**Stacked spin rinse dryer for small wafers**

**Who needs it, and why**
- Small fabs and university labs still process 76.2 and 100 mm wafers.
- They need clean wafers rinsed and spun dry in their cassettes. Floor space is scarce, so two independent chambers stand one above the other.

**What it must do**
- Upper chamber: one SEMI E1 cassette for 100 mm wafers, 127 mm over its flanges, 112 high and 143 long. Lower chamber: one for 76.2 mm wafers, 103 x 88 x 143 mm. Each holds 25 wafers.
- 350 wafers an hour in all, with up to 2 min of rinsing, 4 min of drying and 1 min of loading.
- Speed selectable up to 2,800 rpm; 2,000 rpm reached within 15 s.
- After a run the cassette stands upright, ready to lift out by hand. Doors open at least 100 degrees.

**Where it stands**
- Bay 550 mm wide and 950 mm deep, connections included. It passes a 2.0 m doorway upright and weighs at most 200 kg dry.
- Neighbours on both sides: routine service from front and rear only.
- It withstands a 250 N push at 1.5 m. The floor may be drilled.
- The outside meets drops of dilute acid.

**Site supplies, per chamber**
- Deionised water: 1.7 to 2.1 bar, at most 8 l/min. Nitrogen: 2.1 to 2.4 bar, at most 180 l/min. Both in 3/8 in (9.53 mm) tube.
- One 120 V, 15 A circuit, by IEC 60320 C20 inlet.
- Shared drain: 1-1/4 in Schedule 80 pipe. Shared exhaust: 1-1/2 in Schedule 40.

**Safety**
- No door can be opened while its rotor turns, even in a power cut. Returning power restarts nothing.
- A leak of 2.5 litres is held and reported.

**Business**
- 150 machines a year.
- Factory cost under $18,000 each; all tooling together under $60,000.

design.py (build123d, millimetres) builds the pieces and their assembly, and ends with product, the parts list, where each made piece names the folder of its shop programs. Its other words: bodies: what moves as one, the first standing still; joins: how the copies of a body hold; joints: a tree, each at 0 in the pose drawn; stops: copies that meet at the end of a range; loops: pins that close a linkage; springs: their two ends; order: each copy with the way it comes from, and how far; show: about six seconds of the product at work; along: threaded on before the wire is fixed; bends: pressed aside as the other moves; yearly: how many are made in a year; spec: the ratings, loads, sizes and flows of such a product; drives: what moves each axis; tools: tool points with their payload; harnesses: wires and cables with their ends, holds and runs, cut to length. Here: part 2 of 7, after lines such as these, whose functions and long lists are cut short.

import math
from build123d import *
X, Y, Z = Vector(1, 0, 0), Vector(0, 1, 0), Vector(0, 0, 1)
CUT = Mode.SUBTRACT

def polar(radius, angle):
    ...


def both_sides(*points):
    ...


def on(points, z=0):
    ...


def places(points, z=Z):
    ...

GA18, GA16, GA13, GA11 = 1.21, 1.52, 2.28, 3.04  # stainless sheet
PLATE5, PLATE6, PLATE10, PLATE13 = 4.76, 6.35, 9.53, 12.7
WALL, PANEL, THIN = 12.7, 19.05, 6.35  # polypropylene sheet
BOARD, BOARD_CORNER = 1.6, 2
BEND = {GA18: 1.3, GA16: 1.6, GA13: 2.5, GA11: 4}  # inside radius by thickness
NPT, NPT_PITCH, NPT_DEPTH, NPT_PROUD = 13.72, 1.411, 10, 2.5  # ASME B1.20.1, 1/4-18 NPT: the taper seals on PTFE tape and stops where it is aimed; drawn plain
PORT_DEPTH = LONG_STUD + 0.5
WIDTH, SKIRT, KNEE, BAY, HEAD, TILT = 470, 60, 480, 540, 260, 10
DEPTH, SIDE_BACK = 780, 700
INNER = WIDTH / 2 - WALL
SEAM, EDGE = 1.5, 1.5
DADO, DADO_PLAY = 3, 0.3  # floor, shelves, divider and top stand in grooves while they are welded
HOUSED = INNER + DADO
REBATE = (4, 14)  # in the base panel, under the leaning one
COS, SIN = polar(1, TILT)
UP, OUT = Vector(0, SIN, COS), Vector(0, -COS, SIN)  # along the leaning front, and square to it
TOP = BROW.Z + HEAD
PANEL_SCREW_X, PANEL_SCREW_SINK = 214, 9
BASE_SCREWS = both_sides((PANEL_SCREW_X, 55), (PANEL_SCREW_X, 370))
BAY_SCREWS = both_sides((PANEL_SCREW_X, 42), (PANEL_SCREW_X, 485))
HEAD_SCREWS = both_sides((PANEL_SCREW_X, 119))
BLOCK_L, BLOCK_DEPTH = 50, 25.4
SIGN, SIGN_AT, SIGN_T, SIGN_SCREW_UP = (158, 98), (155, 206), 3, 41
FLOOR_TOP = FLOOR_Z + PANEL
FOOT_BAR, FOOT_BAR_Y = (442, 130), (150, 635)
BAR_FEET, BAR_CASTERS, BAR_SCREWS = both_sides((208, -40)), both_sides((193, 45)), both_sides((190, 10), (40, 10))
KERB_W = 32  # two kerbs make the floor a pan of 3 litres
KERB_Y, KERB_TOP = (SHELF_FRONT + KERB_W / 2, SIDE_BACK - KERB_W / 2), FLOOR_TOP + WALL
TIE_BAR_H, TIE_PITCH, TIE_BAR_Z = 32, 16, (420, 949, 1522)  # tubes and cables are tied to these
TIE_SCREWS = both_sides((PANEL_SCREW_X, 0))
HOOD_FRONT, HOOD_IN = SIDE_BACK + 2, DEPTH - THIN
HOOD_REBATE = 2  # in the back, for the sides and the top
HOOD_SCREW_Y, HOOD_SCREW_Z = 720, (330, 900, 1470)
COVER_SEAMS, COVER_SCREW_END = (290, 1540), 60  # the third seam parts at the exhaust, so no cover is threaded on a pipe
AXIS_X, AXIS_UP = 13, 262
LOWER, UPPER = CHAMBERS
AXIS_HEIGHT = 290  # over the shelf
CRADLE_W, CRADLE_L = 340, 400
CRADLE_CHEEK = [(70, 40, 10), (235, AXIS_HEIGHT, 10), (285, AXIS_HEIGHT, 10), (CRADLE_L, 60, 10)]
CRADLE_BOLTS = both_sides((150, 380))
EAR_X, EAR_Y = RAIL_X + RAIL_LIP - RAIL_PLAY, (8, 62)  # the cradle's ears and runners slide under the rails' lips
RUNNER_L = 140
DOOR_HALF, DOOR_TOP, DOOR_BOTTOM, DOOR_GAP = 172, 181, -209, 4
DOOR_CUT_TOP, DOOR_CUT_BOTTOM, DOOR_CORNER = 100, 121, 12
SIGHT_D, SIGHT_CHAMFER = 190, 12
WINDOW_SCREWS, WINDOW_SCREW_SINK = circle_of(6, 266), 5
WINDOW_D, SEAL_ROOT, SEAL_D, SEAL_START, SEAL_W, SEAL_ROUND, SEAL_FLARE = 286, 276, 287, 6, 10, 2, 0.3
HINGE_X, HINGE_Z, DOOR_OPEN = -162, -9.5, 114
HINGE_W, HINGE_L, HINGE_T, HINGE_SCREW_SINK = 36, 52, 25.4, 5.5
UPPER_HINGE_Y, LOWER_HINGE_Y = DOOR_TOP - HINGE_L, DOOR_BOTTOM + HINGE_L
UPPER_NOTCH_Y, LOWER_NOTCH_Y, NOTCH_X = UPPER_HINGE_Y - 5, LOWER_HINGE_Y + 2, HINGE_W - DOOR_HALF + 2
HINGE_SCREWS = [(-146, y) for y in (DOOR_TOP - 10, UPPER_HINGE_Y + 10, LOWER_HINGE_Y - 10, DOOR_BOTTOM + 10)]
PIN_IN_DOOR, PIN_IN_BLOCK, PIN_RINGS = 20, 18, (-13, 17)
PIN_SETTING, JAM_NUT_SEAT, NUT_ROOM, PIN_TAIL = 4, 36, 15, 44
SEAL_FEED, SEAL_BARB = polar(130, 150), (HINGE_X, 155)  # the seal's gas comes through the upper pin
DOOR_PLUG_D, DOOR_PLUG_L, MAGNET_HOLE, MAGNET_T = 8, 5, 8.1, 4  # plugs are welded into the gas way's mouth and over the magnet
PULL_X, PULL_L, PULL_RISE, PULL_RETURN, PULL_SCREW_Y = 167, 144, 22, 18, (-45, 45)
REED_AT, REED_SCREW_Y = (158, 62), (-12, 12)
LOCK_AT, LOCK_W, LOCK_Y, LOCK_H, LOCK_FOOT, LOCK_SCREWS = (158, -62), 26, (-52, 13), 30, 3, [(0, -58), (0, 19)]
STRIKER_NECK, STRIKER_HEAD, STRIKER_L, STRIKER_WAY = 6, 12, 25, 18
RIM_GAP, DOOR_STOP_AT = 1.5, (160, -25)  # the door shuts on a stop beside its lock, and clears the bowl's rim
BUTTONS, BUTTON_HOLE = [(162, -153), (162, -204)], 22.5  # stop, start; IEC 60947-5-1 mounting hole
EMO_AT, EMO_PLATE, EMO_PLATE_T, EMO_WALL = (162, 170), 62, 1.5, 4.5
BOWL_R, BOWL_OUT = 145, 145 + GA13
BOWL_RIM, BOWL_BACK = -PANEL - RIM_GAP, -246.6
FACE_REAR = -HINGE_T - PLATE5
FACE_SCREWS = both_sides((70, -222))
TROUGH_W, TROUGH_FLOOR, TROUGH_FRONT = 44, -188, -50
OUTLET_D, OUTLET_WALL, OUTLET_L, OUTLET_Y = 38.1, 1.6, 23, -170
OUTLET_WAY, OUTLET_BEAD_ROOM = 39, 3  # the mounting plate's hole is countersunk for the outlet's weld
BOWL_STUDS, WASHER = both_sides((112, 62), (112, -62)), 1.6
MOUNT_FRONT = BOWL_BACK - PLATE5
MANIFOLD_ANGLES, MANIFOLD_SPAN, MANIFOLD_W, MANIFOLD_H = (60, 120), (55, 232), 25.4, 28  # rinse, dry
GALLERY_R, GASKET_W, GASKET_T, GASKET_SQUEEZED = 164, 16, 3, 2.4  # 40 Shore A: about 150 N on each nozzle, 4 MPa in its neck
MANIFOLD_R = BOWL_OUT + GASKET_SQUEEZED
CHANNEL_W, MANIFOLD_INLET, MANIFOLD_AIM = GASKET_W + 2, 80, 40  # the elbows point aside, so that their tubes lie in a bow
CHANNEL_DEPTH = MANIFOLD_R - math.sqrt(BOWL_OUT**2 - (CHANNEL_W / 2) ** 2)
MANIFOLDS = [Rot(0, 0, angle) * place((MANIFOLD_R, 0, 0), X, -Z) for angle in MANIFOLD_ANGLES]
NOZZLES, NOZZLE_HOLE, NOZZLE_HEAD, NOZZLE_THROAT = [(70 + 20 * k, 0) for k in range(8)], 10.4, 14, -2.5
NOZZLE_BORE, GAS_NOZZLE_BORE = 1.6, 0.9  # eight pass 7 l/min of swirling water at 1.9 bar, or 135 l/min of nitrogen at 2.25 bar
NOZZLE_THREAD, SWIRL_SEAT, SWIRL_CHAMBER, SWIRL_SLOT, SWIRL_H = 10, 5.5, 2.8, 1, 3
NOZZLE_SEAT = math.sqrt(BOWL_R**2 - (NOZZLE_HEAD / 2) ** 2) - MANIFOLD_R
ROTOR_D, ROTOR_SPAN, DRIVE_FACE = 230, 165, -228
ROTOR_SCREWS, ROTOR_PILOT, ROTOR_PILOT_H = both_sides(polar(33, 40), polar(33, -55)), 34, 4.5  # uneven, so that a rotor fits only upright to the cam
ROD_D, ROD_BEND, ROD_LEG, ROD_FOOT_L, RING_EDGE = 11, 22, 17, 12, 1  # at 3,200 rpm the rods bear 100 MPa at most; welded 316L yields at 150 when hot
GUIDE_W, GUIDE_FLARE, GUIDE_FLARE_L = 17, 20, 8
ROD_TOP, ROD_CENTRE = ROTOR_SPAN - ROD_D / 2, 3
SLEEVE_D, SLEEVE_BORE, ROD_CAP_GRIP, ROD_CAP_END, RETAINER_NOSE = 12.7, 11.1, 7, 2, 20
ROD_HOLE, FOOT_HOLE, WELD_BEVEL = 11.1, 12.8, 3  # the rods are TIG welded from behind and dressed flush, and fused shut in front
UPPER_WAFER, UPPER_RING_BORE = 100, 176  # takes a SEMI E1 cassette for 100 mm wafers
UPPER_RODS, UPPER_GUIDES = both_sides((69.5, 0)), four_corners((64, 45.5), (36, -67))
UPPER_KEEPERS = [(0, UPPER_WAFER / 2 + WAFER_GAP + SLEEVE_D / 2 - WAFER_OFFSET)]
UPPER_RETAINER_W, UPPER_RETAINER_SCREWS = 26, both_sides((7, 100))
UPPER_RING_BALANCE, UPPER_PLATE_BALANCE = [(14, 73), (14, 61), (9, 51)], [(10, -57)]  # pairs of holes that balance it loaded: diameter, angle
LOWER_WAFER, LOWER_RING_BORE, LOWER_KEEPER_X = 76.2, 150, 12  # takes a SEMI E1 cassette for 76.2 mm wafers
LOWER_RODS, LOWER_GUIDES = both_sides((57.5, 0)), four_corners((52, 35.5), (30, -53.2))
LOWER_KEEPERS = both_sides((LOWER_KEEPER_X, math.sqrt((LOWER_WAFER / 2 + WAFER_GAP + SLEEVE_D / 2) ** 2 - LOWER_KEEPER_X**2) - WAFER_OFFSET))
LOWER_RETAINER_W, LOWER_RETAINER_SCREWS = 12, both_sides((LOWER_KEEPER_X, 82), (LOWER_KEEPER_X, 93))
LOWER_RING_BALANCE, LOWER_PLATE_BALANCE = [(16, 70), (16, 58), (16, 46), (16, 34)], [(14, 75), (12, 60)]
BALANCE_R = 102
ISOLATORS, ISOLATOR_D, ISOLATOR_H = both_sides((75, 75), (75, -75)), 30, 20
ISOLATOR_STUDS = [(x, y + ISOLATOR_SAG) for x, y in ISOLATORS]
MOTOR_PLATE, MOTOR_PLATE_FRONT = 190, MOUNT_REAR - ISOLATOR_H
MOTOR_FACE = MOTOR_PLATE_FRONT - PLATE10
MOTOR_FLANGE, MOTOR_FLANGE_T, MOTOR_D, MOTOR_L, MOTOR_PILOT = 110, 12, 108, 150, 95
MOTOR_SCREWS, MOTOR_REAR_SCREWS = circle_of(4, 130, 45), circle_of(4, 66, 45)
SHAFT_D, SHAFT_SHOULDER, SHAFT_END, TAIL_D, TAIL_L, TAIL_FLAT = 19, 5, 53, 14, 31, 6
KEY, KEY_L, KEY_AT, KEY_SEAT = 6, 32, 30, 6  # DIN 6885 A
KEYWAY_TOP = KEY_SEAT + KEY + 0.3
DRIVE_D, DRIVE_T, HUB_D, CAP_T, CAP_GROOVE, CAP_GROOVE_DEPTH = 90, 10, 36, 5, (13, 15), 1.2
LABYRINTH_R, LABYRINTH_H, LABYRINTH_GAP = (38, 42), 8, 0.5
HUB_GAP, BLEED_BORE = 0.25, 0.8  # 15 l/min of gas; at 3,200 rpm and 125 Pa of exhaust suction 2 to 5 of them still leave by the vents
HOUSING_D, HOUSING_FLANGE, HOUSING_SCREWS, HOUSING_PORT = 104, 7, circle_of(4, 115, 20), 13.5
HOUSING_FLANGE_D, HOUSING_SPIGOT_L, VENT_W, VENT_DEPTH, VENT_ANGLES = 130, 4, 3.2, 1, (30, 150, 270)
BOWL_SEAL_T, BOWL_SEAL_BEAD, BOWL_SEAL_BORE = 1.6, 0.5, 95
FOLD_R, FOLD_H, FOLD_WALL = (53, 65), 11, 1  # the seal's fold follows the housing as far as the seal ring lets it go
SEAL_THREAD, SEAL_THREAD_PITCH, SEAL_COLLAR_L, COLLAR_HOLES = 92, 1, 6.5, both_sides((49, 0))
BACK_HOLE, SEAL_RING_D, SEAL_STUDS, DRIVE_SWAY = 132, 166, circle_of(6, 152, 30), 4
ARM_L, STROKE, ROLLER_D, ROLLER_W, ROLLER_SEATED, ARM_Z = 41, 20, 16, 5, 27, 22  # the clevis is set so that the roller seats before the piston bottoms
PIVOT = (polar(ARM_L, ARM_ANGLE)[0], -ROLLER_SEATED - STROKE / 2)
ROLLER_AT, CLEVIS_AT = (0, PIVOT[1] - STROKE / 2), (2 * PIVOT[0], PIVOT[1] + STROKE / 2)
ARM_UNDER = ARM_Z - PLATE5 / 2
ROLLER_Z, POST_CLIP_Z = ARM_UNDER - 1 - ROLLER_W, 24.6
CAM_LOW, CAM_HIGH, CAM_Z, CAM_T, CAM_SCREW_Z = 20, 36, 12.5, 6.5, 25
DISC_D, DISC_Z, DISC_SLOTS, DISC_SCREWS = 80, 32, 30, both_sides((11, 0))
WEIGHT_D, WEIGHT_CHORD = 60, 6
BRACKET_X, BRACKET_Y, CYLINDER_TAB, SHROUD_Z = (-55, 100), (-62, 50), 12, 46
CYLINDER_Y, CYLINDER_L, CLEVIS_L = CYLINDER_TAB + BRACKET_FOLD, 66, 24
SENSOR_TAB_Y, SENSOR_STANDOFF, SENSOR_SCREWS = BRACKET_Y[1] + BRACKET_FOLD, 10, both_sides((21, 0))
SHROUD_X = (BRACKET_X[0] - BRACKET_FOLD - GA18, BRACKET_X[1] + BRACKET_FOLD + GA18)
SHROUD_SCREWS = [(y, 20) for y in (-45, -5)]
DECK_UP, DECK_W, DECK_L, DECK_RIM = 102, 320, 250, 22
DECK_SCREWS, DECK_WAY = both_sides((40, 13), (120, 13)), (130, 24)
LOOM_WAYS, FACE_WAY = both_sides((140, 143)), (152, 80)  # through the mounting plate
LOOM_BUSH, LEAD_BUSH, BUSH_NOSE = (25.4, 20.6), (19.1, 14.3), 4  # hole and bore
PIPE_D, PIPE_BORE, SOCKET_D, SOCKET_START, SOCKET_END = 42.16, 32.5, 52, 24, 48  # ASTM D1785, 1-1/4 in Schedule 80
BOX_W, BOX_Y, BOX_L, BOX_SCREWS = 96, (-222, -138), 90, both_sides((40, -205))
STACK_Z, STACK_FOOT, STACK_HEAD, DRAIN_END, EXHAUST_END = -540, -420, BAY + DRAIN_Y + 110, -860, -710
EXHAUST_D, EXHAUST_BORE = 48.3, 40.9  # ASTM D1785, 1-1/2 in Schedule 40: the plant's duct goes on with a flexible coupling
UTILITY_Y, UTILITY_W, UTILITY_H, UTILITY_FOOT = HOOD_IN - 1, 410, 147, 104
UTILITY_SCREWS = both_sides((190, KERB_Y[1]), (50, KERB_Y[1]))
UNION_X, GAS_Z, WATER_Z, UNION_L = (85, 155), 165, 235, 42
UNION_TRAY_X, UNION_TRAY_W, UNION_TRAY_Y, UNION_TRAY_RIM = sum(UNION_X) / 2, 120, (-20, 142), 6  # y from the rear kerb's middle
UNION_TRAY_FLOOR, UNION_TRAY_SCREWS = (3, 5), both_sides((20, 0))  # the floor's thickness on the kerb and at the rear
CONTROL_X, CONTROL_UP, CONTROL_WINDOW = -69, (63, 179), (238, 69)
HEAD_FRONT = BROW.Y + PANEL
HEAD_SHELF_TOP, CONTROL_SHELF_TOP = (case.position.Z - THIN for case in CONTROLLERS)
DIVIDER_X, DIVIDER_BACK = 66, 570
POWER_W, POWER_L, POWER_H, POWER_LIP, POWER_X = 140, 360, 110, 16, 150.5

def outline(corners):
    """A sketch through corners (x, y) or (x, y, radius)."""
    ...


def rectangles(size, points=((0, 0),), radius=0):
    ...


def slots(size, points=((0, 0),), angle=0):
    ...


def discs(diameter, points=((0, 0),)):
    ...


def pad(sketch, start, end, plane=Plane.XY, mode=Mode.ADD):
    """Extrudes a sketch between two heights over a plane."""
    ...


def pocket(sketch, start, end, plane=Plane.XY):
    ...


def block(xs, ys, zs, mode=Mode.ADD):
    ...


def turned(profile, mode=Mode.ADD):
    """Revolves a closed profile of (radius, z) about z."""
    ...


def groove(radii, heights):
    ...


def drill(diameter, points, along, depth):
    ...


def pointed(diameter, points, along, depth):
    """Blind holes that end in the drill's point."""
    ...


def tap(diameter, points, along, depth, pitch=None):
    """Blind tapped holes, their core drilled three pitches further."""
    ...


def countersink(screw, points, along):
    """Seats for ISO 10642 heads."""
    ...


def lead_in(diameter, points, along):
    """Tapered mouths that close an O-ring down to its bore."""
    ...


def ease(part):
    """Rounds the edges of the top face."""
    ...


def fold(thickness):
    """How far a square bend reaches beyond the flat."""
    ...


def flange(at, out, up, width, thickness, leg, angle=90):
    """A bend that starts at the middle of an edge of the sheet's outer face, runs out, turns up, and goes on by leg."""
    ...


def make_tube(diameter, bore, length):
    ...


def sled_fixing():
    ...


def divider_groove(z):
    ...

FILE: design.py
def make_controller_shelf():
    with BuildPart() as part:
        block((-HOUSED, DIVIDER_X + DADO), (HEAD_FRONT + BLOCK_DEPTH + 10, DIVIDER_BACK), (-WALL, 0))
        pocket(discs(5, sled_fixing()), -WALL, 0)
    return part.part


def make_divider():
    shelf = CONTROL_SHELF_TOP - HEAD_SHELF_TOP
    with BuildPart() as part:
        block((HEAD_FRONT + 1, DIVIDER_BACK), (-DADO, TOP - WALL - HEAD_SHELF_TOP + DADO), (0, WALL))
        block((0, DIVIDER_BACK), (shelf - WALL, shelf + DADO_PLAY), (0, DADO), CUT)
    return part.part


def make_top():
    with BuildPart() as part:
        block((-HOUSED, HOUSED), (HEAD_FRONT, SIDE_BACK), (-WALL, 0))
        divider_groove(-WALL)
    return part.part


def make_panel_block(length=BLOCK_L):
    wall = INNER - PANEL_SCREW_X
    with BuildPart() as part:
        block((wall - PANEL, wall), (-length / 2, length / 2), (-BLOCK_DEPTH, 0))
        pocket(discs(6), -BLOCK_DEPTH, 0)
    return part.part


def make_tie_block():
    return make_panel_block(TIE_BAR_H)


def make_hood_tab():
    with BuildPart() as part:
        block((-55, 15), (-30, 30), (-WALL, 0))
        pocket(discs(6), -WALL, 0)
    return part.part


def make_tie_bar():
    with BuildPart() as part:
        block((0.5 - INNER, INNER - 0.5), (-TIE_BAR_H / 2, TIE_BAR_H / 2), (0, THIN))
        pocket(slots((14, 7), [(TIE_PITCH * (k + 0.5), 0) for k in range(-12, 12)], 90), 0, THIN)
        pocket(discs(6.6, TIE_SCREWS), 0, THIN)
    return part.part


def front_panel(part, bottom, top, screws):
    """A front panel's blank, its face at z = 0, with eased edges and sunk screw holes."""
    block((-WIDTH / 2, WIDTH / 2), (bottom, top), (-PANEL, 0))
    ease(part)
    pocket(discs(6.6, screws), -PANEL, 0)
    pocket(discs(12, screws), -PANEL_SCREW_SINK, 0)


def opening_edges(part, longer_than):
    """The edges of the larger openings in the top face."""
    return [edge for wire in part.faces().sort_by(Axis.Z)[-1].inner_wires() if wire.length > longer_than for edge in wire.edges()]


def make_base_panel():
    height = KNEE - SKIRT - SEAM / 2
    with BuildPart() as part:
        front_panel(part, 0, height, BASE_SCREWS)
        block((-WIDTH / 2, WIDTH / 2), (height - REBATE[0], height), (-PANEL, REBATE[1] - PANEL), CUT)
    return part.part


def door_corners(grow=0):
    """The door's outline, from its lower left corner round to its upper left one."""
    half, top, bottom, radius = DOOR_HALF + grow, DOOR_TOP + grow, DOOR_BOTTOM - grow, DOOR_CORNER + grow
    upper, lower = (cut + grow * (2 - math.sqrt(2)) for cut in (DOOR_CUT_TOP, DOOR_CUT_BOTTOM))
    return [(x, y, radius) for x, y in [(-half, bottom), (half - lower, bottom), (half, bottom + lower), (half, top - upper), (half - upper, top), (-half, top)]]


def make_chamber_panel(emergency):
    about_axis = Plane((AXIS_X, AXIS_UP, 0))
    with BuildPart() as part:
        front_panel(part, SEAM / 2, BAY - SEAM / 2, BAY_SCREWS)
        pocket(outline(door_corners(DOOR_GAP)), -PANEL, 0, about_axis)
        pocket(discs(39, BUTTONS), -PANEL, 0, about_axis)
        chamfer(opening_edges(part, 100), EDGE)
        if emergency:
            pocket(discs(BUTTON_HOLE, [EMO_AT]), -PANEL, 0, about_axis)
            pocket(discs(46, [EMO_AT]), -PANEL, -EMO_WALL, about_axis)
    return part.part


def make_lower_panel():
    return make_chamber_panel(emergency=False)


def make_upper_panel():
    return make_chamber_panel(emergency=True)


def make_head_panel():
    with BuildPart() as part:
        front_panel(part, SEAM / 2, HEAD, HEAD_SCREWS)
        pocket(rectangles(CONTROL_WINDOW, [(CONTROL_X, up) for up in CONTROL_UP], 6), -PANEL, 0)
        chamfer(opening_edges(part, 100), EDGE)
        tap(3, [(SIGN_AT[0], SIGN_AT[1] + SIGN_SCREW_UP, 0)], -Z, 10)
    return part.part


def make_sign_plate():
    with BuildPart() as part:
        pad(rectangles(SIGN, radius=4), 0, SIGN_T)
        pocket(discs(3.4, [(0, SIGN_SCREW_UP)]), 0, SIGN_T)
    return part.part


def make_emergency_plate():
    with BuildPart() as part:
        pad(rectangles((EMO_PLATE, EMO_PLATE), radius=2), 0, EMO_PLATE_T)
        pocket(discs(BUTTON_HOLE), 0, EMO_PLATE_T)
    return part.part


def pipe_height(up, y):
    """The height at which a rearward pipe of the drain stack passes depth y."""
    start = LOWER.position + UP * up
    return start.Z - (y - start.Y) * SIN / COS


def hood_spans():
    """Bottom and top of the hood's fixed back, and of the three covers above it."""
    seams = (COVER_SEAMS[0], round(pipe_height(STACK_HEAD, DEPTH)) - 3, COVER_SEAMS[1])
    return list(zip([SKIRT] + [z + SEAM / 2 for z in seams], [z - SEAM / 2 for z in seams] + [TOP]))


def cover_screws(*covers):
    return both_sides(*[(INNER + WALL / 2, z) for n in covers for z in (hood_spans()[n][0] + COVER_SCREW_END, hood_spans()[n][1] - COVER_SCREW_END)])


def hood_sheet(n):
    bottom, top = hood_spans()[n]
    block((-WIDTH / 2, WIDTH / 2), (bottom, top), (0, THIN - HOOD_REBATE))
    block((DADO_PLAY - INNER, INNER - DADO_PLAY), (bottom, min(top, TOP - WALL - DADO_PLAY)), (0, THIN))


def make_hood_back():
    """It stays on the machine, with the drain and the supply tubes in its window."""
    with BuildPart() as part:
        hood_sheet(0)
        pocket(rectangles((230, 130), [(80, FLOOR_TOP + 72.5)], 10), 0, THIN)
    return part.part


def make_cover(n, vents_from, opening):
    """A vented service cover."""
    with BuildPart() as part:
        hood_sheet(n)
        pocket(opening, 0, THIN)
        pocket(slots((70, 8), [(x, vents_from + 18 * k) for x in (-150, -60) for k in range(7)]), 0, THIN)
        pocket(discs(5.5, cover_screws(n)), 0, THIN)
    return part.part


def exhaust_way():
    return discs(EXHAUST_D + 15, [(AXIS_X, hood_spans()[1][1] + SEAM / 2)])


def make_lower_cover():
    return make_cover(1, 640, exhaust_way())


def make_upper_cover():
    return make_cover(2, 1200, exhaust_way())


def make_head_cover():
    return make_cover(3, 1620, rectangles((POWER_W - 2, POWER_H - 10), [(POWER_X, HEAD_SHELF_TOP + POWER_H / 2)], 5))


def make_right_hood_side():
    with BuildPart() as part:
        block((HOOD_FRONT, HOOD_IN + HOOD_REBATE), (SKIRT, TOP), (0, WALL))
        ease(part)
        block((HOOD_FRONT, DEPTH), (TOP - WALL, TOP), (0, DADO), CUT)
        pocket(discs(6.6, [(HOOD_SCREW_Y, z) for z in HOOD_SCREW_Z]), 0, WALL)
        tap(5, [(HOOD_IN + HOOD_REBATE, z, WALL / 2) for x, z in cover_screws(1, 2, 3) if x > 0], -X, 18)
    return part.part


def make_left_hood_side():
    right = make_right_hood_side()
    with BuildPart() as part:
        mirror(right, about=Plane.XY)
    return part.part


def make_hood_top():
    with BuildPart() as part:
        block((-HOUSED, HOUSED), (HOOD_FRONT, HOOD_IN + HOOD_REBATE), (-WALL, 0))
    return part.part


def make_foot_bar():
    with BuildPart() as part:
        pad(rectangles(FOOT_BAR, radius=8), 0, PLATE13)
        pocket(discs(12, BAR_FEET + BAR_CASTERS), 0, PLATE13)
        pocket(discs(8, BAR_SCREWS), 0, PLATE13)
    return part.part


def make_utility_panel():
    wall = Plane((0, 0, -KERB_TOP), X, -Y)
    with BuildPart() as part:
        block((-UTILITY_W / 2, UTILITY_W / 2), (-UTILITY_FOOT, -fold(GA13)), (0, GA13))
        flange((0, -fold(GA13), 0), Y, Z, UTILITY_W, GA13, UTILITY_H - fold(GA13))
        pocket(discs(5.5, [(x, y - UTILITY_Y) for x, y in UTILITY_SCREWS]), 0, GA13)
        pocket(discs(20.5, [(x, z) for z in (GAS_Z, WATER_Z) for x in UNION_X]), 0, GA13, wall)
        pocket(discs(PIPE_D + 2, [(AXIS_X, pipe_height(STACK_FOOT, UTILITY_Y - GA13 / 2))]), 0, GA13, wall)
        way_half = UNION_TRAY_W / 2 + 1  # the union tray's way, through foot and wall
        block((UNION_TRAY_X - way_half, UNION_TRAY_X + way_half), (-UTILITY_FOOT - 1, 1), (-1, PLATE10 + 0.5), CUT)
    return part.part


def make_union_tray():
    """Lies on the rear kerb and reaches out under both ends of the unions; its floor falls toward the leak pan."""
    half, (front, back), (low, high) = UNION_TRAY_W / 2, UNION_TRAY_Y, UNION_TRAY_FLOOR
    end, inside = back - UNION_TRAY_RIM, half - UNION_TRAY_RIM
    with BuildPart() as part:
        block((-half, half), (front, back), (0, PLATE10))
        pocket(outline([(front, low), (KERB_W / 2, low), (end, high), (end, PLATE10), (front, PLATE10)]), -inside, inside, Plane.YZ)
        pocket(discs(5.5, UNION_TRAY_SCREWS), 0, low)
    return part.part


# ---- Door
def make_door():
    corners = door_corners()[1:5]
    notches = [(NOTCH_X, DOOR_TOP, 2), (NOTCH_X, UPPER_NOTCH_Y, 5), (-DOOR_HALF, UPPER_NOTCH_Y), (-DOOR_HALF, LOWER_NOTCH_Y), (NOTCH_X, LOWER_NOTCH_Y, 5), (NOTCH_X, DOOR_BOTTOM, 2)]
    sight, rebate = SIGHT_D / 2, PULL_L + 12
    with BuildPart() as part:
        pad(outline(corners + notches), -PANEL, 0)
        pocket(rectangles((20, rebate), [(PULL_X + 10, 0)], 5), -PANEL, 0)
        ease(part)
        turned([(0, 0), (sight + SIGHT_CHAMFER, 0), (sight, -SIGHT_CHAMFER), (sight, -PANEL), (0, -PANEL)], CUT)
        pocket(discs(4.5, WINDOW_SCREWS), -PANEL, 0)
        pocket(discs(8, WINDOW_SCREWS), -WINDOW_SCREW_SINK, 0)
        tap(4, [(PULL_X, y, HINGE_Z) for y in PULL_SCREW_Y], -X, 12)
        drill(MAGNET_HOLE, [(*REED_AT, -PANEL)], Z, DOOR_PLUG_L + MAGNET_T)
        tap(6, [(*LOCK_AT, -PANEL)], Z, 13)
        pointed(8, [(HINGE_X, LOWER_NOTCH_Y, HINGE_Z)], Y, PIN_IN_DOOR - 0.3)
        pointed(8, [(HINGE_X, UPPER_NOTCH_Y, HINGE_Z)], -Y, PIN_IN_DOOR + 2)
        lead_in(8, [(HINGE_X, UPPER_NOTCH_Y, HINGE_Z)], -Y)
        # Gas way from the upper pin to the window
        pointed(6.5, [(HINGE_X, UPPER_NOTCH_Y, HINGE_Z)], -Y, UPPER_NOTCH_Y - SEAL_FEED[1])
        pointed(6.8, [(-DOOR_HALF, SEAL_FEED[1], HINGE_Z)], X, DOOR_HALF + SEAL_FEED[0] + 3)
        drill(DOOR_PLUG_D, [(-DOOR_HALF, SEAL_FEED[1], HINGE_Z)], X, DOOR_PLUG_L)
        drill(3, [(*SEAL_FEED, -PANEL)], Z, PANEL + HINGE_Z)
        drill(8.5, [(*SEAL_FEED, -PANEL)], Z, 1.2)
    return part.part


def make_door_plug():
    return make_pin(DOOR_PLUG_D, DOOR_PLUG_L)


def make_window():
    radius = WINDOW_D / 2
    toward = Vector(*SEAL_FEED).normalized()
    with BuildPart() as part:
        turned([(0, 0), (radius, 0), (radius, 1 - PANEL), (radius - 1, -PANEL), (0, -PANEL)])
        groove((SEAL_ROOT / 2, radius), (-SEAL_START, -SEAL_START - SEAL_W))
        tap(4, on(WINDOW_SCREWS), -Z, 12)
        pointed(3, [(*SEAL_FEED, 0)], -Z, SEAL_START + SEAL_W / 2 + 2)
        drill(2.5, [toward * radius - Z * (SEAL_START + SEAL_W / 2)], -toward, radius - math.hypot(*SEAL_FEED))
    return part.part


def make_door_seal():
    """A channel that opens inward, its lips sprung against the sides of the window's groove: gas in the groove swells it against the bowl."""
    root, crown, wall = SEAL_ROOT / 2 - 0.3, SEAL_D / 2, 1.5
    with BuildPart() as part:
        turned([(root, SEAL_FLARE), (crown, 0, SEAL_ROUND), (crown, -SEAL_W, SEAL_ROUND), (root, -SEAL_W - SEAL_FLARE), (root, wall - SEAL_W - SEAL_FLARE),
                (crown - wall, wall - SEAL_W, 0.5), (crown - wall, -wall, 0.5), (root, SEAL_FLARE - wall)])
    return part.part


def hinge_block(part, inner, outer, screws):
    left, right = -DOOR_HALF, HINGE_W - DOOR_HALF
    pad(outline([(left, inner), (right, inner, 4), (right, outer), (left, outer, DOOR_CORNER)]), -HINGE_T, 0)
    ease(part)
    pocket(discs(5.5, screws), -HINGE_T, 0)
    pocket(discs(10, screws), -HINGE_SCREW_SINK, 0)


def make_upper_hinge_block():
    with BuildPart() as part:
        hinge_block(part, UPPER_HINGE_Y, DOOR_TOP, HINGE_SCREWS[:2])
        pointed(8, [(HINGE_X, UPPER_HINGE_Y, HINGE_Z)], Y, PIN_IN_BLOCK)
        lead_in(8, [(HINGE_X, UPPER_HINGE_Y, HINGE_Z)], Y)
        pointed(4, [(HINGE_X, UPPER_HINGE_Y, HINGE_Z)], Y, SEAL_BARB[1] - UPPER_HINGE_Y + 3)
        tap(5, [(*SEAL_BARB, -HINGE_T)], Z, PORT_DEPTH)
        drill(3, [(*SEAL_BARB, -HINGE_T)], Z, HINGE_T + HINGE_Z)
    return part.part


def make_lower_hinge_block():
    with BuildPart() as part:
        hinge_block(part, LOWER_HINGE_Y, DOOR_BOTTOM, HINGE_SCREWS[2:])
        drill(8, [(HINGE_X, LOWER_HINGE_Y, HINGE_Z)], -Y, PIN_IN_BLOCK + PIN_SETTING)
        drill(6, [(HINGE_X, LOWER_HINGE_Y, HINGE_Z)], -Y, JAM_NUT_SEAT)
        pocket(slots((3 * NUT_ROOM, NUT_ROOM), [(HINGE_X - NUT_ROOM, HINGE_Z)]), -DOOR_BOTTOM, JAM_NUT_SEAT - LOWER_HINGE_Y, Plane.XZ)
    return part.part


def make_upper_hinge_pin():
    """Hollow: pressed into the block below z = 0, and sealed in block and door by O-rings; its collar lies captive between the two."""
    gap = UPPER_HINGE_Y - UPPER_NOTCH_Y
    collar, tip = gap - 0.8, gap + PIN_IN_DOOR
    with BuildPart() as part:
        turned([(0, -PIN_IN_BLOCK), (3.7, -PIN_IN_BLOCK), (4.04, 1 - PIN_IN_BLOCK), (4.04, 0), (6, 0), (6, collar), (3.96, collar), (3.96, tip - 1), (3.5, tip), (0, tip)])
        for z in PIN_RINGS:
            groove((2.8, 5), (z - 1, z + 1))
        pocket(discs(3), -PIN_IN_BLOCK, tip)
    return part.part


def make_lower_hinge_pin():
    """The door stands on its tip; its slotted M6 tail sets the door's height from below."""
    tip = LOWER_NOTCH_Y - LOWER_HINGE_Y + PIN_IN_DOOR
    with BuildPart() as part:
        turned([(0, -PIN_TAIL), (2.4, -PIN_TAIL), (3, 0.6 - PIN_TAIL), (3, -PIN_IN_BLOCK), (3.96, -PIN_IN_BLOCK), (3.96, tip - 0.5), (3.46, tip), (0, tip)])
        block((-0.6, 0.6), (-3, 3), (-PIN_TAIL, 1.5 - PIN_TAIL), CUT)
    return part.part


def make_door_pull():
    """A polished strip on the door's edge, turned in toward the window."""
    crest, tip, half = PULL_RISE - fold(GA16), GA16 - PULL_RETURN, PULL_L / 2
    with BuildPart() as part:
        block((0, GA16), (-half, half), (1 - PANEL, crest))
        flange((GA16, 0, crest), Z, -X, PULL_L, GA16, 0)
        pad(outline([(-BEND[GA16], -half), (-BEND[GA16], half), (tip, half, 5), (tip, -half, 5)]), PULL_RISE - GA16, PULL_RISE)
        drill(4.5, [(0, y, HINGE_Z) for y in PULL_SCREW_Y], X, GA16)
    return part.part


# ---- Bowl and frame
def make_bowl_shell():
    with BuildPart() as part:
        pad(discs(2 * BOWL_OUT), BOWL_BACK, BOWL_RIM)
        pocket(discs(2 * BOWL_R), BOWL_BACK, BOWL_RIM)
        block((-TROUGH_W / 2, TROUGH_W / 2), (-BOWL_OUT - 1, 0), (BOWL_BACK, TROUGH_FRONT), CUT)
        for manifold in MANIFOLDS:
            pocket(discs(NOZZLE_HOLE, NOZZLES), NOZZLE_SEAT - 1, 0, Plane(manifold))
    return part.part


def make_bowl_back():
    tongue = TROUGH_W + 2 * GA13 + 10
    with BuildPart() as part:
        pad(discs(2 * BOWL_R + 14), -PLATE5, 0)
        pad(rectangles((tongue, 80), [(0, TROUGH_FLOOR + 33)], 8), -PLATE5, 0)
        pocket(discs(BACK_HOLE), -PLATE5, 0)
        pocket(discs(OUTLET_D + 0.2, [(0, OUTLET_Y)]), -PLATE5, 0)
    return part.part


def reed_screws():
    return [(REED_AT[0], REED_AT[1] + y) for y in REED_SCREW_Y]


def make_face_plate():
    """Its upper right corner is cut away for the emergency button."""
    with BuildPart() as part:
        pad(outline([(-183, -234, 5), (183, -234, 5), (183, 100, 5), (91, 192, 5), (-183, 192, 5)]), -PLATE5, 0)
        pocket(discs(2 * BOWL_OUT + 0.2), -PLATE5, 0)
        pocket(discs(BUTTON_HOLE, BUTTONS), -PLATE5, 0)
        pocket(discs(5, HINGE_SCREWS), -PLATE5, 0)
        pocket(discs(11, [SEAL_BARB]), -PLATE5, 0)
        pocket(discs(6.6, FACE_SCREWS), -PLATE5, 0)
        pocket(rectangles((18, 12), [REED_AT], 1), -PLATE5, 0)
        pocket(discs(3, reed_screws()), -PLATE5, 0)
        pocket(discs(4, [DOOR_STOP_AT]), -PLATE5, 0)
        pocket(discs(STRIKER_WAY, [LOCK_AT]), -PLATE5, 0)
        pocket(discs(4, LOCK_SCREWS), -PLATE5, 0, Plane((*LOCK_AT, 0)))
    return part.part


def make_trough():
    flat, under, middle = TROUGH_W / 2 - BEND[GA13], TROUGH_FLOOR - GA13, (TROUGH_FRONT + BOWL_BACK) / 2
    rim = -math.sqrt(BOWL_OUT**2 - (TROUGH_W / 2) ** 2)
    with BuildPart() as part:
        block((-flat, flat), (under, TROUGH_FLOOR), (BOWL_BACK, TROUGH_FRONT))
        for side in (-1, 1):
            flange((side * flat, under, middle), X * side, Y, TROUGH_FRONT - BOWL_BACK, GA13, rim - under - fold(GA13))
    return part.part


def make_trough_end():
    half, under = TROUGH_W / 2 + GA13, TROUGH_FLOOR - GA13
    with BuildPart() as part:
        pad(outline([(-half, under, fold(GA13)), (half, under, fold(GA13)), (half, 5 - BOWL_R), (-half, 5 - BOWL_R)]), 0, GA13)
        pocket(discs(2 * BOWL_OUT), 0, GA13)
    return part.part


def make_bowl_outlet():
    """Welded into the bowl's back while that is still a loose plate: a fillet behind, fused and dressed flush on the wet side. Its tapered end leads it through the drain box's O-ring."""
    outside, bore = OUTLET_D / 2, OUTLET_D / 2 - OUTLET_WALL
    with BuildPart() as part:
        turned([(bore, 0), (outside - 1, 0), (outside, 3), (outside, OUTLET_L), (bore, OUTLET_L)])
    return part.part


def bowl_seal_fold(inset, foot):
    """One side of the seal's fold, from its inner foot to its outer one."""
    inner, outer, crest = FOLD_R[0] + inset, FOLD_R[1] - inset, FOLD_H - inset
    return [(inner, foot, 0.5), (inner + 2.5, crest, 4 - inset), (outer - 1, crest, 4 - inset), (outer, foot, 0.5)]


def make_bowl_seal():
    """A boot, clamped on a bead at both rims: to the bowl's back, at z = 0, and to the seal housing. Its fold points into the bowl, and so holds no water."""
    def bead(radius):
        return [(radius - 1.5, 0), (radius - 0.5, BOWL_SEAL_BEAD), (radius + 0.5, BOWL_SEAL_BEAD), (radius + 1.5, 0)]

    bore, rim = BOWL_SEAL_BORE / 2, SEAL_RING_D / 2
    with BuildPart() as part:
        turned([(bore, 0), *bead(bore + 2.5), *bowl_seal_fold(0, 0), *bead(BACK_HOLE / 2 + 3.5), (rim, 0),
                (rim, -BOWL_SEAL_T), *reversed(bowl_seal_fold(FOLD_WALL, -BOWL_SEAL_T)), (bore, -BOWL_SEAL_T)])
        pocket(discs(6, SEAL_STUDS), -BOWL_SEAL_T, 0)
    return part.part


def make_seal_ring():
    """Clamps the bowl seal's outer rim; its bore stops the seal housing when the drive is jolted."""
    with BuildPart() as part:
        pad(discs(SEAL_RING_D), 0, PLATE5)
        pocket(discs(HOUSING_D + 2 * DRIVE_SWAY), 0, PLATE5)
        pocket(discs(4.8, SEAL_STUDS), 0, PLATE5)
    return part.part


def make_seal_collar():
    """Screwed onto the seal housing from inside the bowl with a pin spanner, until it meets the step: it clamps the bowl seal's inner rim."""
    bore, rim = SEAL_THREAD / 2, HOUSING_D / 2
    with BuildPart() as part:
        turned([(bore, 0), (rim, 0), (rim, SEAL_COLLAR_L - 0.5), (rim - 0.5, SEAL_COLLAR_L), (bore, SEAL_COLLAR_L)])
        pointed(2.5, on(COLLAR_HOLES, SEAL_COLLAR_L), -Z, 3)
    return part.part

def make_spray_manifold():
    """The ribs beside the gasket's channel bear on the bowl, and limit the squeeze. The gallery is fed from above, and plugged at its end."""
    mouth = [(MANIFOLD_SPAN[1], 0, GALLERY_R - MANIFOLD_R)]
    with BuildPart() as part:
        block(MANIFOLD_SPAN, (-MANIFOLD_W / 2, MANIFOLD_W / 2), (-CHANNEL_DEPTH, MANIFOLD_H))
        block(MANIFOLD_SPAN, (-CHANNEL_W / 2, CHANNEL_W / 2), (-CHANNEL_DEPTH, 0), CUT)
        drill(8, mouth, -X, MANIFOLD_SPAN[1] - NOZZLES[0][0] + 6)
        tap(NPT, mouth, -X, NPT_DEPTH, NPT_PITCH)
        tap(NPT, [(MANIFOLD_INLET, 0, MANIFOLD_H)], -Z, NPT_DEPTH, NPT_PITCH)
        drill(NOZZLE_THREAD, on(NOZZLES), Z, 10)
        drill(NOZZLE_THREAD - 1, on(NOZZLES), Z, GALLERY_R - MANIFOLD_R)
    return part.part


def make_manifold_gasket():
    with BuildPart() as part:
        block(MANIFOLD_SPAN, (-GASKET_W / 2, GASKET_W / 2), (0, GASKET_T))
        pocket(discs(NOZZLE_HOLE, NOZZLES), 0, GASKET_T)
    return part.part


def make_nozzle(orifice=NOZZLE_BORE):
    """Screwed M10 x 1 from inside the bowl with a pin spanner, until the manifold's ribs meet the wall."""
    head, crest, seat, bore = NOZZLE_HEAD / 2, NOZZLE_THREAD / 2, SWIRL_SEAT / 2, orifice / 2
    neck = crest - 0.6
    with BuildPart() as part:
        turned([(bore + 1, -3.5), (head - 1, -3.5), (head, -2.5), (head, 0), (neck, 0), (neck, 2), (crest, 2), (crest, 13.4), (neck, 14),
                (seat + 0.2, 14), (seat, SWIRL_H), (seat, 0), (SWIRL_CHAMBER / 2, 0), (bore, -1.5), (bore, NOZZLE_THROAT)])
        fillet(part.edges().filter_by(GeomType.CIRCLE).filter_by(lambda edge: math.isclose(edge.radius, neck)).sort_by(Axis.Z)[0], 0.6)
        drill(1.6, on(both_sides((4.5, 0)), -3.5), Z, 2)
    return part.part


def make_swirl_insert():
    """Two tangential slots spin the water into a cone of about 50 degrees, 80 wide at the wafers, and the middle hole fills it; the flow presses it onto its seat."""
    edge = SWIRL_CHAMBER / 2
    with BuildPart() as part:
        pad(discs(SWIRL_SEAT + 0.1), 0, SWIRL_H)
        pocket(discs(SWIRL_CHAMBER), 0, SWIRL_H / 2)
        pocket(discs(1), 0, SWIRL_H)
        for side in (-1, 1):
            block((0, side * SWIRL_SEAT), (side * (edge - SWIRL_SLOT), side * edge), (0, SWIRL_H / 2), CUT)
            block((side * SWIRL_SLOT, side * SWIRL_SEAT), (side * (edge - SWIRL_SLOT), side * SWIRL_SEAT), (0, SWIRL_H), CUT)
    return part.part


def make_gas_nozzle():
    return make_nozzle(GAS_NOZZLE_BORE)


def make_cradle():
    """Floor and cheeks carry the mounting plate; the leaning lip in front carries the face plate."""
    reach, flat = fold(GA11), CRADLE_W / 2 - BEND[GA11]
    front = ((reach - AXIS_HEIGHT) * SIN - FACE_REAR + reach) / COS
    with BuildPart() as part:
        block((-flat + GA11, flat - GA11), (front, CRADLE_L), (0, GA11))
        block((-flat, flat), (CRADLE_CHEEK[0][0], CRADLE_L), (0, GA11))
        pad(rectangles((2 * EAR_X, EAR_Y[1] - EAR_Y[0]), [(0, sum(EAR_Y) / 2)], 6), 0, GA11)
        flange((0, front, 0), -Y, Z, 2 * (flat - GA11), GA11, 20, 90 + TILT)
        leaning = Plane((0, 0, AXIS_HEIGHT), X, OUT)
        pad(rectangles((180, 60), [(0, -238)], 5), FACE_REAR - GA11, FACE_REAR, leaning)
        pocket(discs(8.7, FACE_SCREWS), FACE_REAR - GA11, FACE_REAR, leaning)
        for side in (-1, 1):
            start, inside = CRADLE_CHEEK[0][0], side * CRADLE_W / 2
            flange((side * flat, (start + CRADLE_L) / 2, 0), X * side, Z, CRADLE_L - start, GA11, 0)
            pad(outline([(start, reach), *CRADLE_CHEEK, (CRADLE_L, reach)]), inside, inside + side * GA11, Plane.YZ)
        pocket(discs(50, [(160, 70), (305, 110)]), -CRADLE_W, CRADLE_W, Plane.YZ)  # sling holes
        pocket(discs(9, CRADLE_BOLTS), 0, GA11)
    return part.part


def make_cradle_runner():
    """Welded from below into the flare of a cheek's bend, it holds the module down when the open door is pushed against the panel."""
    heel, half = CRADLE_W / 2 - BEND[GA11] + math.sqrt(fold(GA11) ** 2 - BEND[GA11] ** 2), RUNNER_L / 2
    with BuildPart() as part:
        pad(outline([(heel, -half), (EAR_X, -half, 6), (EAR_X, half, 6), (heel, half)]), 0, GA11)
    return part.part


def make_mounting_plate():
    with BuildPart() as part:
        pad(outline([(-CRADLE_W / 2, -228, 3), (CRADLE_W / 2, -228, 3), (CRADLE_W / 2, 170, 20), (-CRADLE_W / 2, 170, 20)]), -PLATE6, 0)
        pocket(discs(SEAL_RING_D + 6), -PLATE6, 0)
        with Locations((0, OUTLET_Y)):
            CounterSinkHole(OUTLET_WAY / 2, OUTLET_WAY / 2 + OUTLET_BEAD_ROOM, counter_sink_angle=90)
        pocket(discs(42, [polar(GALLERY_R, angle) for angle in MANIFOLD_ANGLES]), -PLATE6, 0)
        pocket(discs(LOOM_BUSH[0], LOOM_WAYS), -PLATE6, 0)  # ways for wires and the door seal's tube
        pocket(discs(LEAD_BUSH[0], [FACE_WAY]), -PLATE6, 0)
        pocket(discs(10, BOWL_STUDS), -PLATE6, 0)  # clear of the weld studs' flanges
        pocket(discs(8, ISOLATOR_STUDS), -PLATE6, 0)
        pocket(discs(6.6, BOX_SCREWS), -PLATE6, 0)
        pocket(discs(6, [(x, DECK_UP + z) for x, z in DECK_SCREWS]), -PLATE6, 0)
    return part.part


# ---- Rotors
def balance_holes(holes, start, end):
    for diameter, angle in holes:
        pocket(discs(diameter, both_sides(polar(BALANCE_R, angle))), start, end)


def make_rotor_plate(rods, keepers, balance):
    with BuildPart() as part:
        pad(discs(ROTOR_D), -PLATE6, 0)
        pocket(discs(ROTOR_PILOT), -PLATE6, 0)
        pocket(discs(6.6, ROTOR_SCREWS), -PLATE6, 0)
        for hole, points in ((ROD_HOLE, rods), (FOOT_HOLE, keepers)):
            with Locations(*places(on(points, -PLATE6), -Z)):
                CounterSinkHole(hole / 2, hole / 2 + WELD_BEVEL, counter_sink_angle=90)
        balance_holes(balance, -PLATE6, 0)
    return part.part


def make_upper_rotor_plate():
    return make_rotor_plate(UPPER_RODS, UPPER_KEEPERS, UPPER_PLATE_BALANCE)


def make_lower_rotor_plate():
    return make_rotor_plate(LOWER_RODS, LOWER_KEEPERS, LOWER_PLATE_BALANCE)


def make_rotor_ring(bore, screws, balance):
    with BuildPart() as part:
        pad(discs(ROTOR_D), 0, PLATE6)
        pocket(discs(bore), 0, PLATE6)
        chamfer(part.edges().group_by(Axis.Z)[-1], RING_EDGE)
        pocket(discs(4.5, screws), 0, PLATE6)
        countersink(4, on(screws, PLATE6), -Z)
        balance_holes(balance, 0, PLATE6)
    return part.part


def make_upper_rotor_ring():
    return make_rotor_ring(UPPER_RING_BORE, UPPER_RETAINER_SCREWS, UPPER_RING_BALANCE)


def make_lower_rotor_ring():
    return make_rotor_ring(LOWER_RING_BORE, LOWER_RETAINER_SCREWS, LOWER_RING_BALANCE)


def make_support_rod():
    """Its front end turns outward to lie behind the ring, and so leads the cassette in."""
    with BuildPart() as part:
        with BuildLine(Plane.XZ) as path:
            FilletPolyline((0, -PLATE6), (0, ROD_TOP), (ROD_BEND + ROD_LEG, ROD_TOP), radius=ROD_BEND)
        sweep(Plane.XY.offset(-PLATE6) * discs(ROD_D), path.line)
    return part.part


def make_retaining_rod():
    """A thicker foot, which ends short of the first wafer, takes the bending at the weld; the cap covers the knurl and centre hole in front."""
    foot, shank = SLEEVE_D / 2, ROD_D / 2
    with BuildPart() as part:
        turned([(0, -PLATE6), (foot, -PLATE6), (foot, ROD_FOOT_L - 3), (shank, ROD_FOOT_L), (shank, ROTOR_SPAN - 0.5), (shank - 0.5, ROTOR_SPAN),
                (ROD_CENTRE * math.tan(math.radians(30)), ROTOR_SPAN), (0, ROTOR_SPAN - ROD_CENTRE)])
    return part.part


def make_rod_sleeve():
    return make_tube(SLEEVE_D, SLEEVE_BORE, ROTOR_SPAN - ROD_FOOT_L - ROD_CAP_GRIP)


def make_rod_cap():
    """Pushed onto the retaining rod, it keeps the sleeve on and lies in the retainer's saddle."""
    radius, bore = SLEEVE_D / 2, ROD_D / 2 - 0.05
    with BuildPart() as part:
        turned([(bore, -ROD_CAP_GRIP), (radius, -ROD_CAP_GRIP), (radius, ROD_CAP_END - 1.2), (radius - 1.2, ROD_CAP_END), (0, ROD_CAP_END), (0, 0), (bore, 0)])
    return part.part


def make_cassette_guide():
    """A strip with a flared mouth. Two, welded from outside, make an angle whose sharp inside corner takes an edge of the cassette."""
    with BuildPart() as part:
        block((-GUIDE_W / 2, GUIDE_W / 2), (0, GA13), (0, ROTOR_SPAN))
        flange((0, 0, ROTOR_SPAN), Z, Y, GUIDE_W, GA13, GUIDE_FLARE_L, GUIDE_FLARE)
    return part.part


def make_guide_lug():
    with BuildPart() as part:
        pad(outline([(GA13, GA13), (GA13, -8), (20, -8, 2), (20, 20, 2), (-8, 20, 2), (-8, GA13)]), 0, PLATE5)
        pocket(discs(3, [(GA13, GA13)]), 0, PLATE5)
    return part.part


def make_retainer(width, keeper, screws):
    """A saddle that holds a retaining rod's free end against its own spin."""
    holes = [(x - keeper[0], y - keeper[1]) for x, y in screws if abs(x - keeper[0]) < width / 2]
    side, saddle = [(RETAINER_NOSE / 2, -2), (width / 2, 10), (width / 2, max(y for _, y in holes) + 7)], SLEEVE_D + 0.1
    with BuildPart() as part:
        pad(outline([(x, y, 1) for x, y in side] + [(-x, y, 1) for x, y in reversed(side)]), 0, PLATE6)
        pocket(slots((20 + saddle, saddle), [(0, -10)], 90), 0, PLATE6)
        pocket(discs(4, holes), 0, PLATE6)
    return part.part


def make_upper_retainer():
    return make_retainer(UPPER_RETAINER_W, UPPER_KEEPERS[0], UPPER_RETAINER_SCREWS)


def make_lower_retainer():
    return make_retainer(LOWER_RETAINER_W, LOWER_KEEPERS[0], LOWER_RETAINER_SCREWS)


# ---- Drive
def make_drive_plate():
    """Keyed to the motor shaft; its spigot centres the rotor, and the ring on its back runs in the seal housing's groove."""
    hub, rim, end = HUB_D / 2, DRIVE_D / 2, MOTOR_FACE + SHAFT_SHOULDER - DRIVE_FACE
    (inner, outer), ring, pilot = LABYRINTH_R, -DRIVE_T - LABYRINTH_H, ROTOR_PILOT / 2 - 0.015
    with BuildPart() as part:
        turned([(SHAFT_D / 2, ROTOR_PILOT_H), (pilot - 0.5, ROTOR_PILOT_H), (pilot, ROTOR_PILOT_H - 1), (pilot, 0), (rim, 0), (rim, -DRIVE_T),
                (outer, -DRIVE_T), (outer, ring), (inner, ring), (inner, -DRIVE_T), (hub, -DRIVE_T), (hub, end + 1), (hub - 1, end), (SHAFT_D / 2 + 0.5, end), (SHAFT_D / 2, end + 0.5)])
        block((-KEY / 2, KEY / 2), (0, KEYWAY_TOP), (end, ROTOR_PILOT_H), CUT)
        pocket(discs(6, ROTOR_SCREWS), -DRIVE_T, 0)
    return part.part


def make_shaft_cap():
    """Draws the drive plate onto the shaft's shoulder, and seals its bore."""
    radius = ROTOR_PILOT / 2 - 0.5
    with BuildPart() as part:
        turned([(3.3, 0), (radius, 0), (radius, CAP_T - 1.5), (radius - 0.8, CAP_T), (3.3, CAP_T)])
        groove(CAP_GROOVE, (0, CAP_GROOVE_DEPTH))
        countersink(6, [(0, 0, CAP_T)], -Z)
    return part.part


def make_seal_housing():
    """Nitrogen enters round the hub, and leaves forward through the labyrinth and rearward, with the bearing's dust, through three vents; z = 0 on the motor plate."""
    bore, body, spigot, rim, back = HUB_D / 2 + HUB_GAP, HOUSING_D / 2, MOTOR_PILOT / 2 - 0.03, HOUSING_FLANGE_D / 2, -HOUSING_SPIGOT_L
    nose, step = DRIVE_FACE - DRIVE_T - 1 - MOTOR_PLATE_FRONT, MOUNT_FRONT - MOTOR_PLATE_FRONT
    seat, crest, tip = BOWL_SEAL_BORE / 2, SEAL_THREAD / 2, DRIVE_D / 2
    with BuildPart() as part:
        turned([(bore, back), (spigot - 0.5, back), (spigot, back + 0.5), (spigot, 0), (rim, 0), (rim, HOUSING_FLANGE), (body, HOUSING_FLANGE),
                (body, step - BOWL_SEAL_T), (seat, step - BOWL_SEAL_T), (seat, step - 0.5), (seat - 0.5, step), (crest, step), (crest, step + SEAL_COLLAR_L - 0.5),
                (tip, step + SEAL_COLLAR_L), (tip, nose - 0.5), (tip - 0.5, nose), (bore, nose)])
        groove((crest - 0.7, crest), (step, step + 1.6))
        groove((LABYRINTH_R[0] - LABYRINTH_GAP, LABYRINTH_R[1] + LABYRINTH_GAP), (nose - LABYRINTH_H, nose))
        groove((bore, bore + 3), (HOUSING_PORT - 2.5, HOUSING_PORT + 2.5))
        drill(11, [(body, 0, HOUSING_PORT)], -X, 1)
        tap(5, [(body - 1, 0, HOUSING_PORT)], -X, PORT_DEPTH)
        drill(4.2, [(body, 0, HOUSING_PORT)], -X, body - bore)
        drill(3, [(0, -tip, nose - 4)], Y, tip - LABYRINTH_R[1])  # condensate drain
        for angle in VENT_ANGLES:
            pocket(slots((rim, VENT_W), [polar((rim + bore) / 2, angle)], angle), back, VENT_DEPTH)
        pocket(discs(5.5, HOUSING_SCREWS), 0, HOUSING_FLANGE)
    return part.part


def make_motor_plate():
    with BuildPart() as part:
        pad(rectangles((MOTOR_PLATE, MOTOR_PLATE), radius=20), -PLATE10, 0)
        pocket(discs(MOTOR_PILOT), -PLATE10, 0)
        pocket(discs(8.4, ISOLATORS), -PLATE10, 0)
        pocket(discs(8, MOTOR_SCREWS), -PLATE10, 0)
        pocket(discs(5, HOUSING_SCREWS), -PLATE10, 0)
    return part.part


# ---- Rotor stop positioner
def make_positioner_bracket():
    (left, right), (bottom, top), step = BRACKET_X, BRACKET_Y, CLEVIS_AT[0] - 18
    side_y, side_w = sum(y for y, _ in SHROUD_SCREWS) / 2, 60
    with BuildPart() as part:
        block((left + 4, right - 2), (bottom, CYLINDER_TAB - 4), (0, GA11))
        block((left + 4, step - 10), (bottom, top - 4), (0, GA11))
        block((left, right), (side_y - side_w / 2, side_y + side_w / 2), (0, GA11))
        block((step, step + 36), (0, CYLINDER_TAB), (0, GA11))
        block((-29, 29), (0, top), (0, GA11))
        flange((CLEVIS_AT[0], CYLINDER_TAB, 0), Y, Z, 36, GA11, 31)
        flange((0, top, 0), Y, Z, 58, GA11, 24)
        flange((left, side_y, 0), -X, Z, side_w, GA11, 21)
        flange((right, side_y, 0), X, Z, side_w, GA11, 21)
        pocket(discs(30), 0, GA11)
        pocket(discs(5.5, MOTOR_REAR_SCREWS), 0, GA11)
        pocket(discs(8, [PIVOT]), 0, GA11)
        drill(16.2, [(CLEVIS_AT[0], CYLINDER_Y, ARM_Z)], -Y, GA11)
        drill(4.2, [(x, SENSOR_TAB_Y, ARM_Z) for x, _ in SENSOR_SCREWS], -Y, GA11)
        pocket(discs(4, SHROUD_SCREWS), *SHROUD_X, Plane.YZ)
    return part.part


def make_pivot_post():
    with BuildPart() as part:
        turned([(0, 0), (3.97, 0), (3.97, GA11), (6, GA11), (6, ARM_UNDER), (3.97, ARM_UNDER), (3.97, POST_CLIP_Z + 2), (3.5, POST_CLIP_Z + 2.5), (0, POST_CLIP_Z + 2.5)])
        groove((3, 4), (POST_CLIP_Z, POST_CLIP_Z + 0.75))  # DIN 6799, 6
    return part.part


def make_positioner_arm():
    with BuildPart() as part:
        pad(slots((2 * ARM_L + 16, 16)), 0, PLATE5)
        pocket(discs(8), 0, PLATE5)
        pocket(discs(5, [(-ARM_L, 0)]), 0, PLATE5)
        pocket(slots((8.1, 6.1), [(ARM_L - 0.6, 0)]), 0, PLATE5)
    return part.part


def make_heart_cam():
    """Falls evenly both ways to one low point, where the roller drops in with the rotor upright."""
    flank = [polar(CAM_LOW + (CAM_HIGH - CAM_LOW) * k / 4, 45 * k - 90) for k in range(5)]
    with BuildPart() as part:
        with BuildSketch(Plane.XY.offset(CAM_Z)):
            with BuildLine():
                ThreePointArc(*flank[:3])
                ThreePointArc(*flank[2:])
                mirror(about=Plane.YZ)
            make_face()
            with Locations((0, -ROLLER_SEATED)):
                Circle(ROLLER_D / 2 + 0.02, mode=CUT)
        extrude(amount=CAM_T)
        pad(discs(30), CAM_Z + CAM_T, DISC_Z)
        pocket(discs(TAIL_D), CAM_Z, DISC_Z)
        drill(5, [(0, 0, CAM_SCREW_Z)], -Y, 15)
        tap(3, on(DISC_SCREWS, DISC_Z), -Z, 6)
    return part.part


def make_speed_disc():
    with BuildPart() as part:
        with BuildSketch():
            Circle(DISC_D / 2)
            with PolarLocations(DISC_D / 2 - 5, DISC_SLOTS):
                SlotOverall(6, 3, mode=CUT)
        extrude(amount=GA18)
        pocket(discs(3.4, DISC_SCREWS), 0, GA18)
    return part.part


def make_counterweight():
    """Lies opposite the heart cam's lobe, and balances it."""
    with BuildPart() as part:
        pad(discs(WEIGHT_D), 0, PLATE6)
        block((-WEIGHT_D, WEIGHT_D), (WEIGHT_CHORD, WEIGHT_D), (0, PLATE6), CUT)
        fillet(part.edges().filter_by(Axis.Z).group_by(Axis.Y)[-1], 2)
        pocket(discs(3.4, DISC_SCREWS), 0, PLATE6)
    return part.part


def make_positioner_shroud():
    (left, right), bottom, top, reach = SHROUD_X, BRACKET_Y[0], SENSOR_TAB_Y + 3, fold(GA18)
    leg = SHROUD_Z - reach - 8
    with BuildPart() as part:
        block((left + reach, right - reach), (bottom, top), (SHROUD_Z - GA18, SHROUD_Z))
        flange((left + reach, (top + bottom) / 2, SHROUD_Z), -X, -Z, top - bottom, GA18, leg)
        flange((right - reach, (top + bottom) / 2, SHROUD_Z), X, -Z, top - bottom, GA18, leg)
        flange(((left + right) / 2, bottom, SHROUD_Z), -Y, -Z, right - left - 2 * reach, GA18, leg)
        pocket(discs(4.5, SHROUD_SCREWS), left, right, Plane.YZ)
    return part.part


def make_board(size, screws, middle=(0, 0)):
    with BuildPart() as part:
        pad(rectangles(size, [middle], BOARD_CORNER), 0, BOARD)
        pocket(discs(3.2, screws), 0, BOARD)
    return part.part
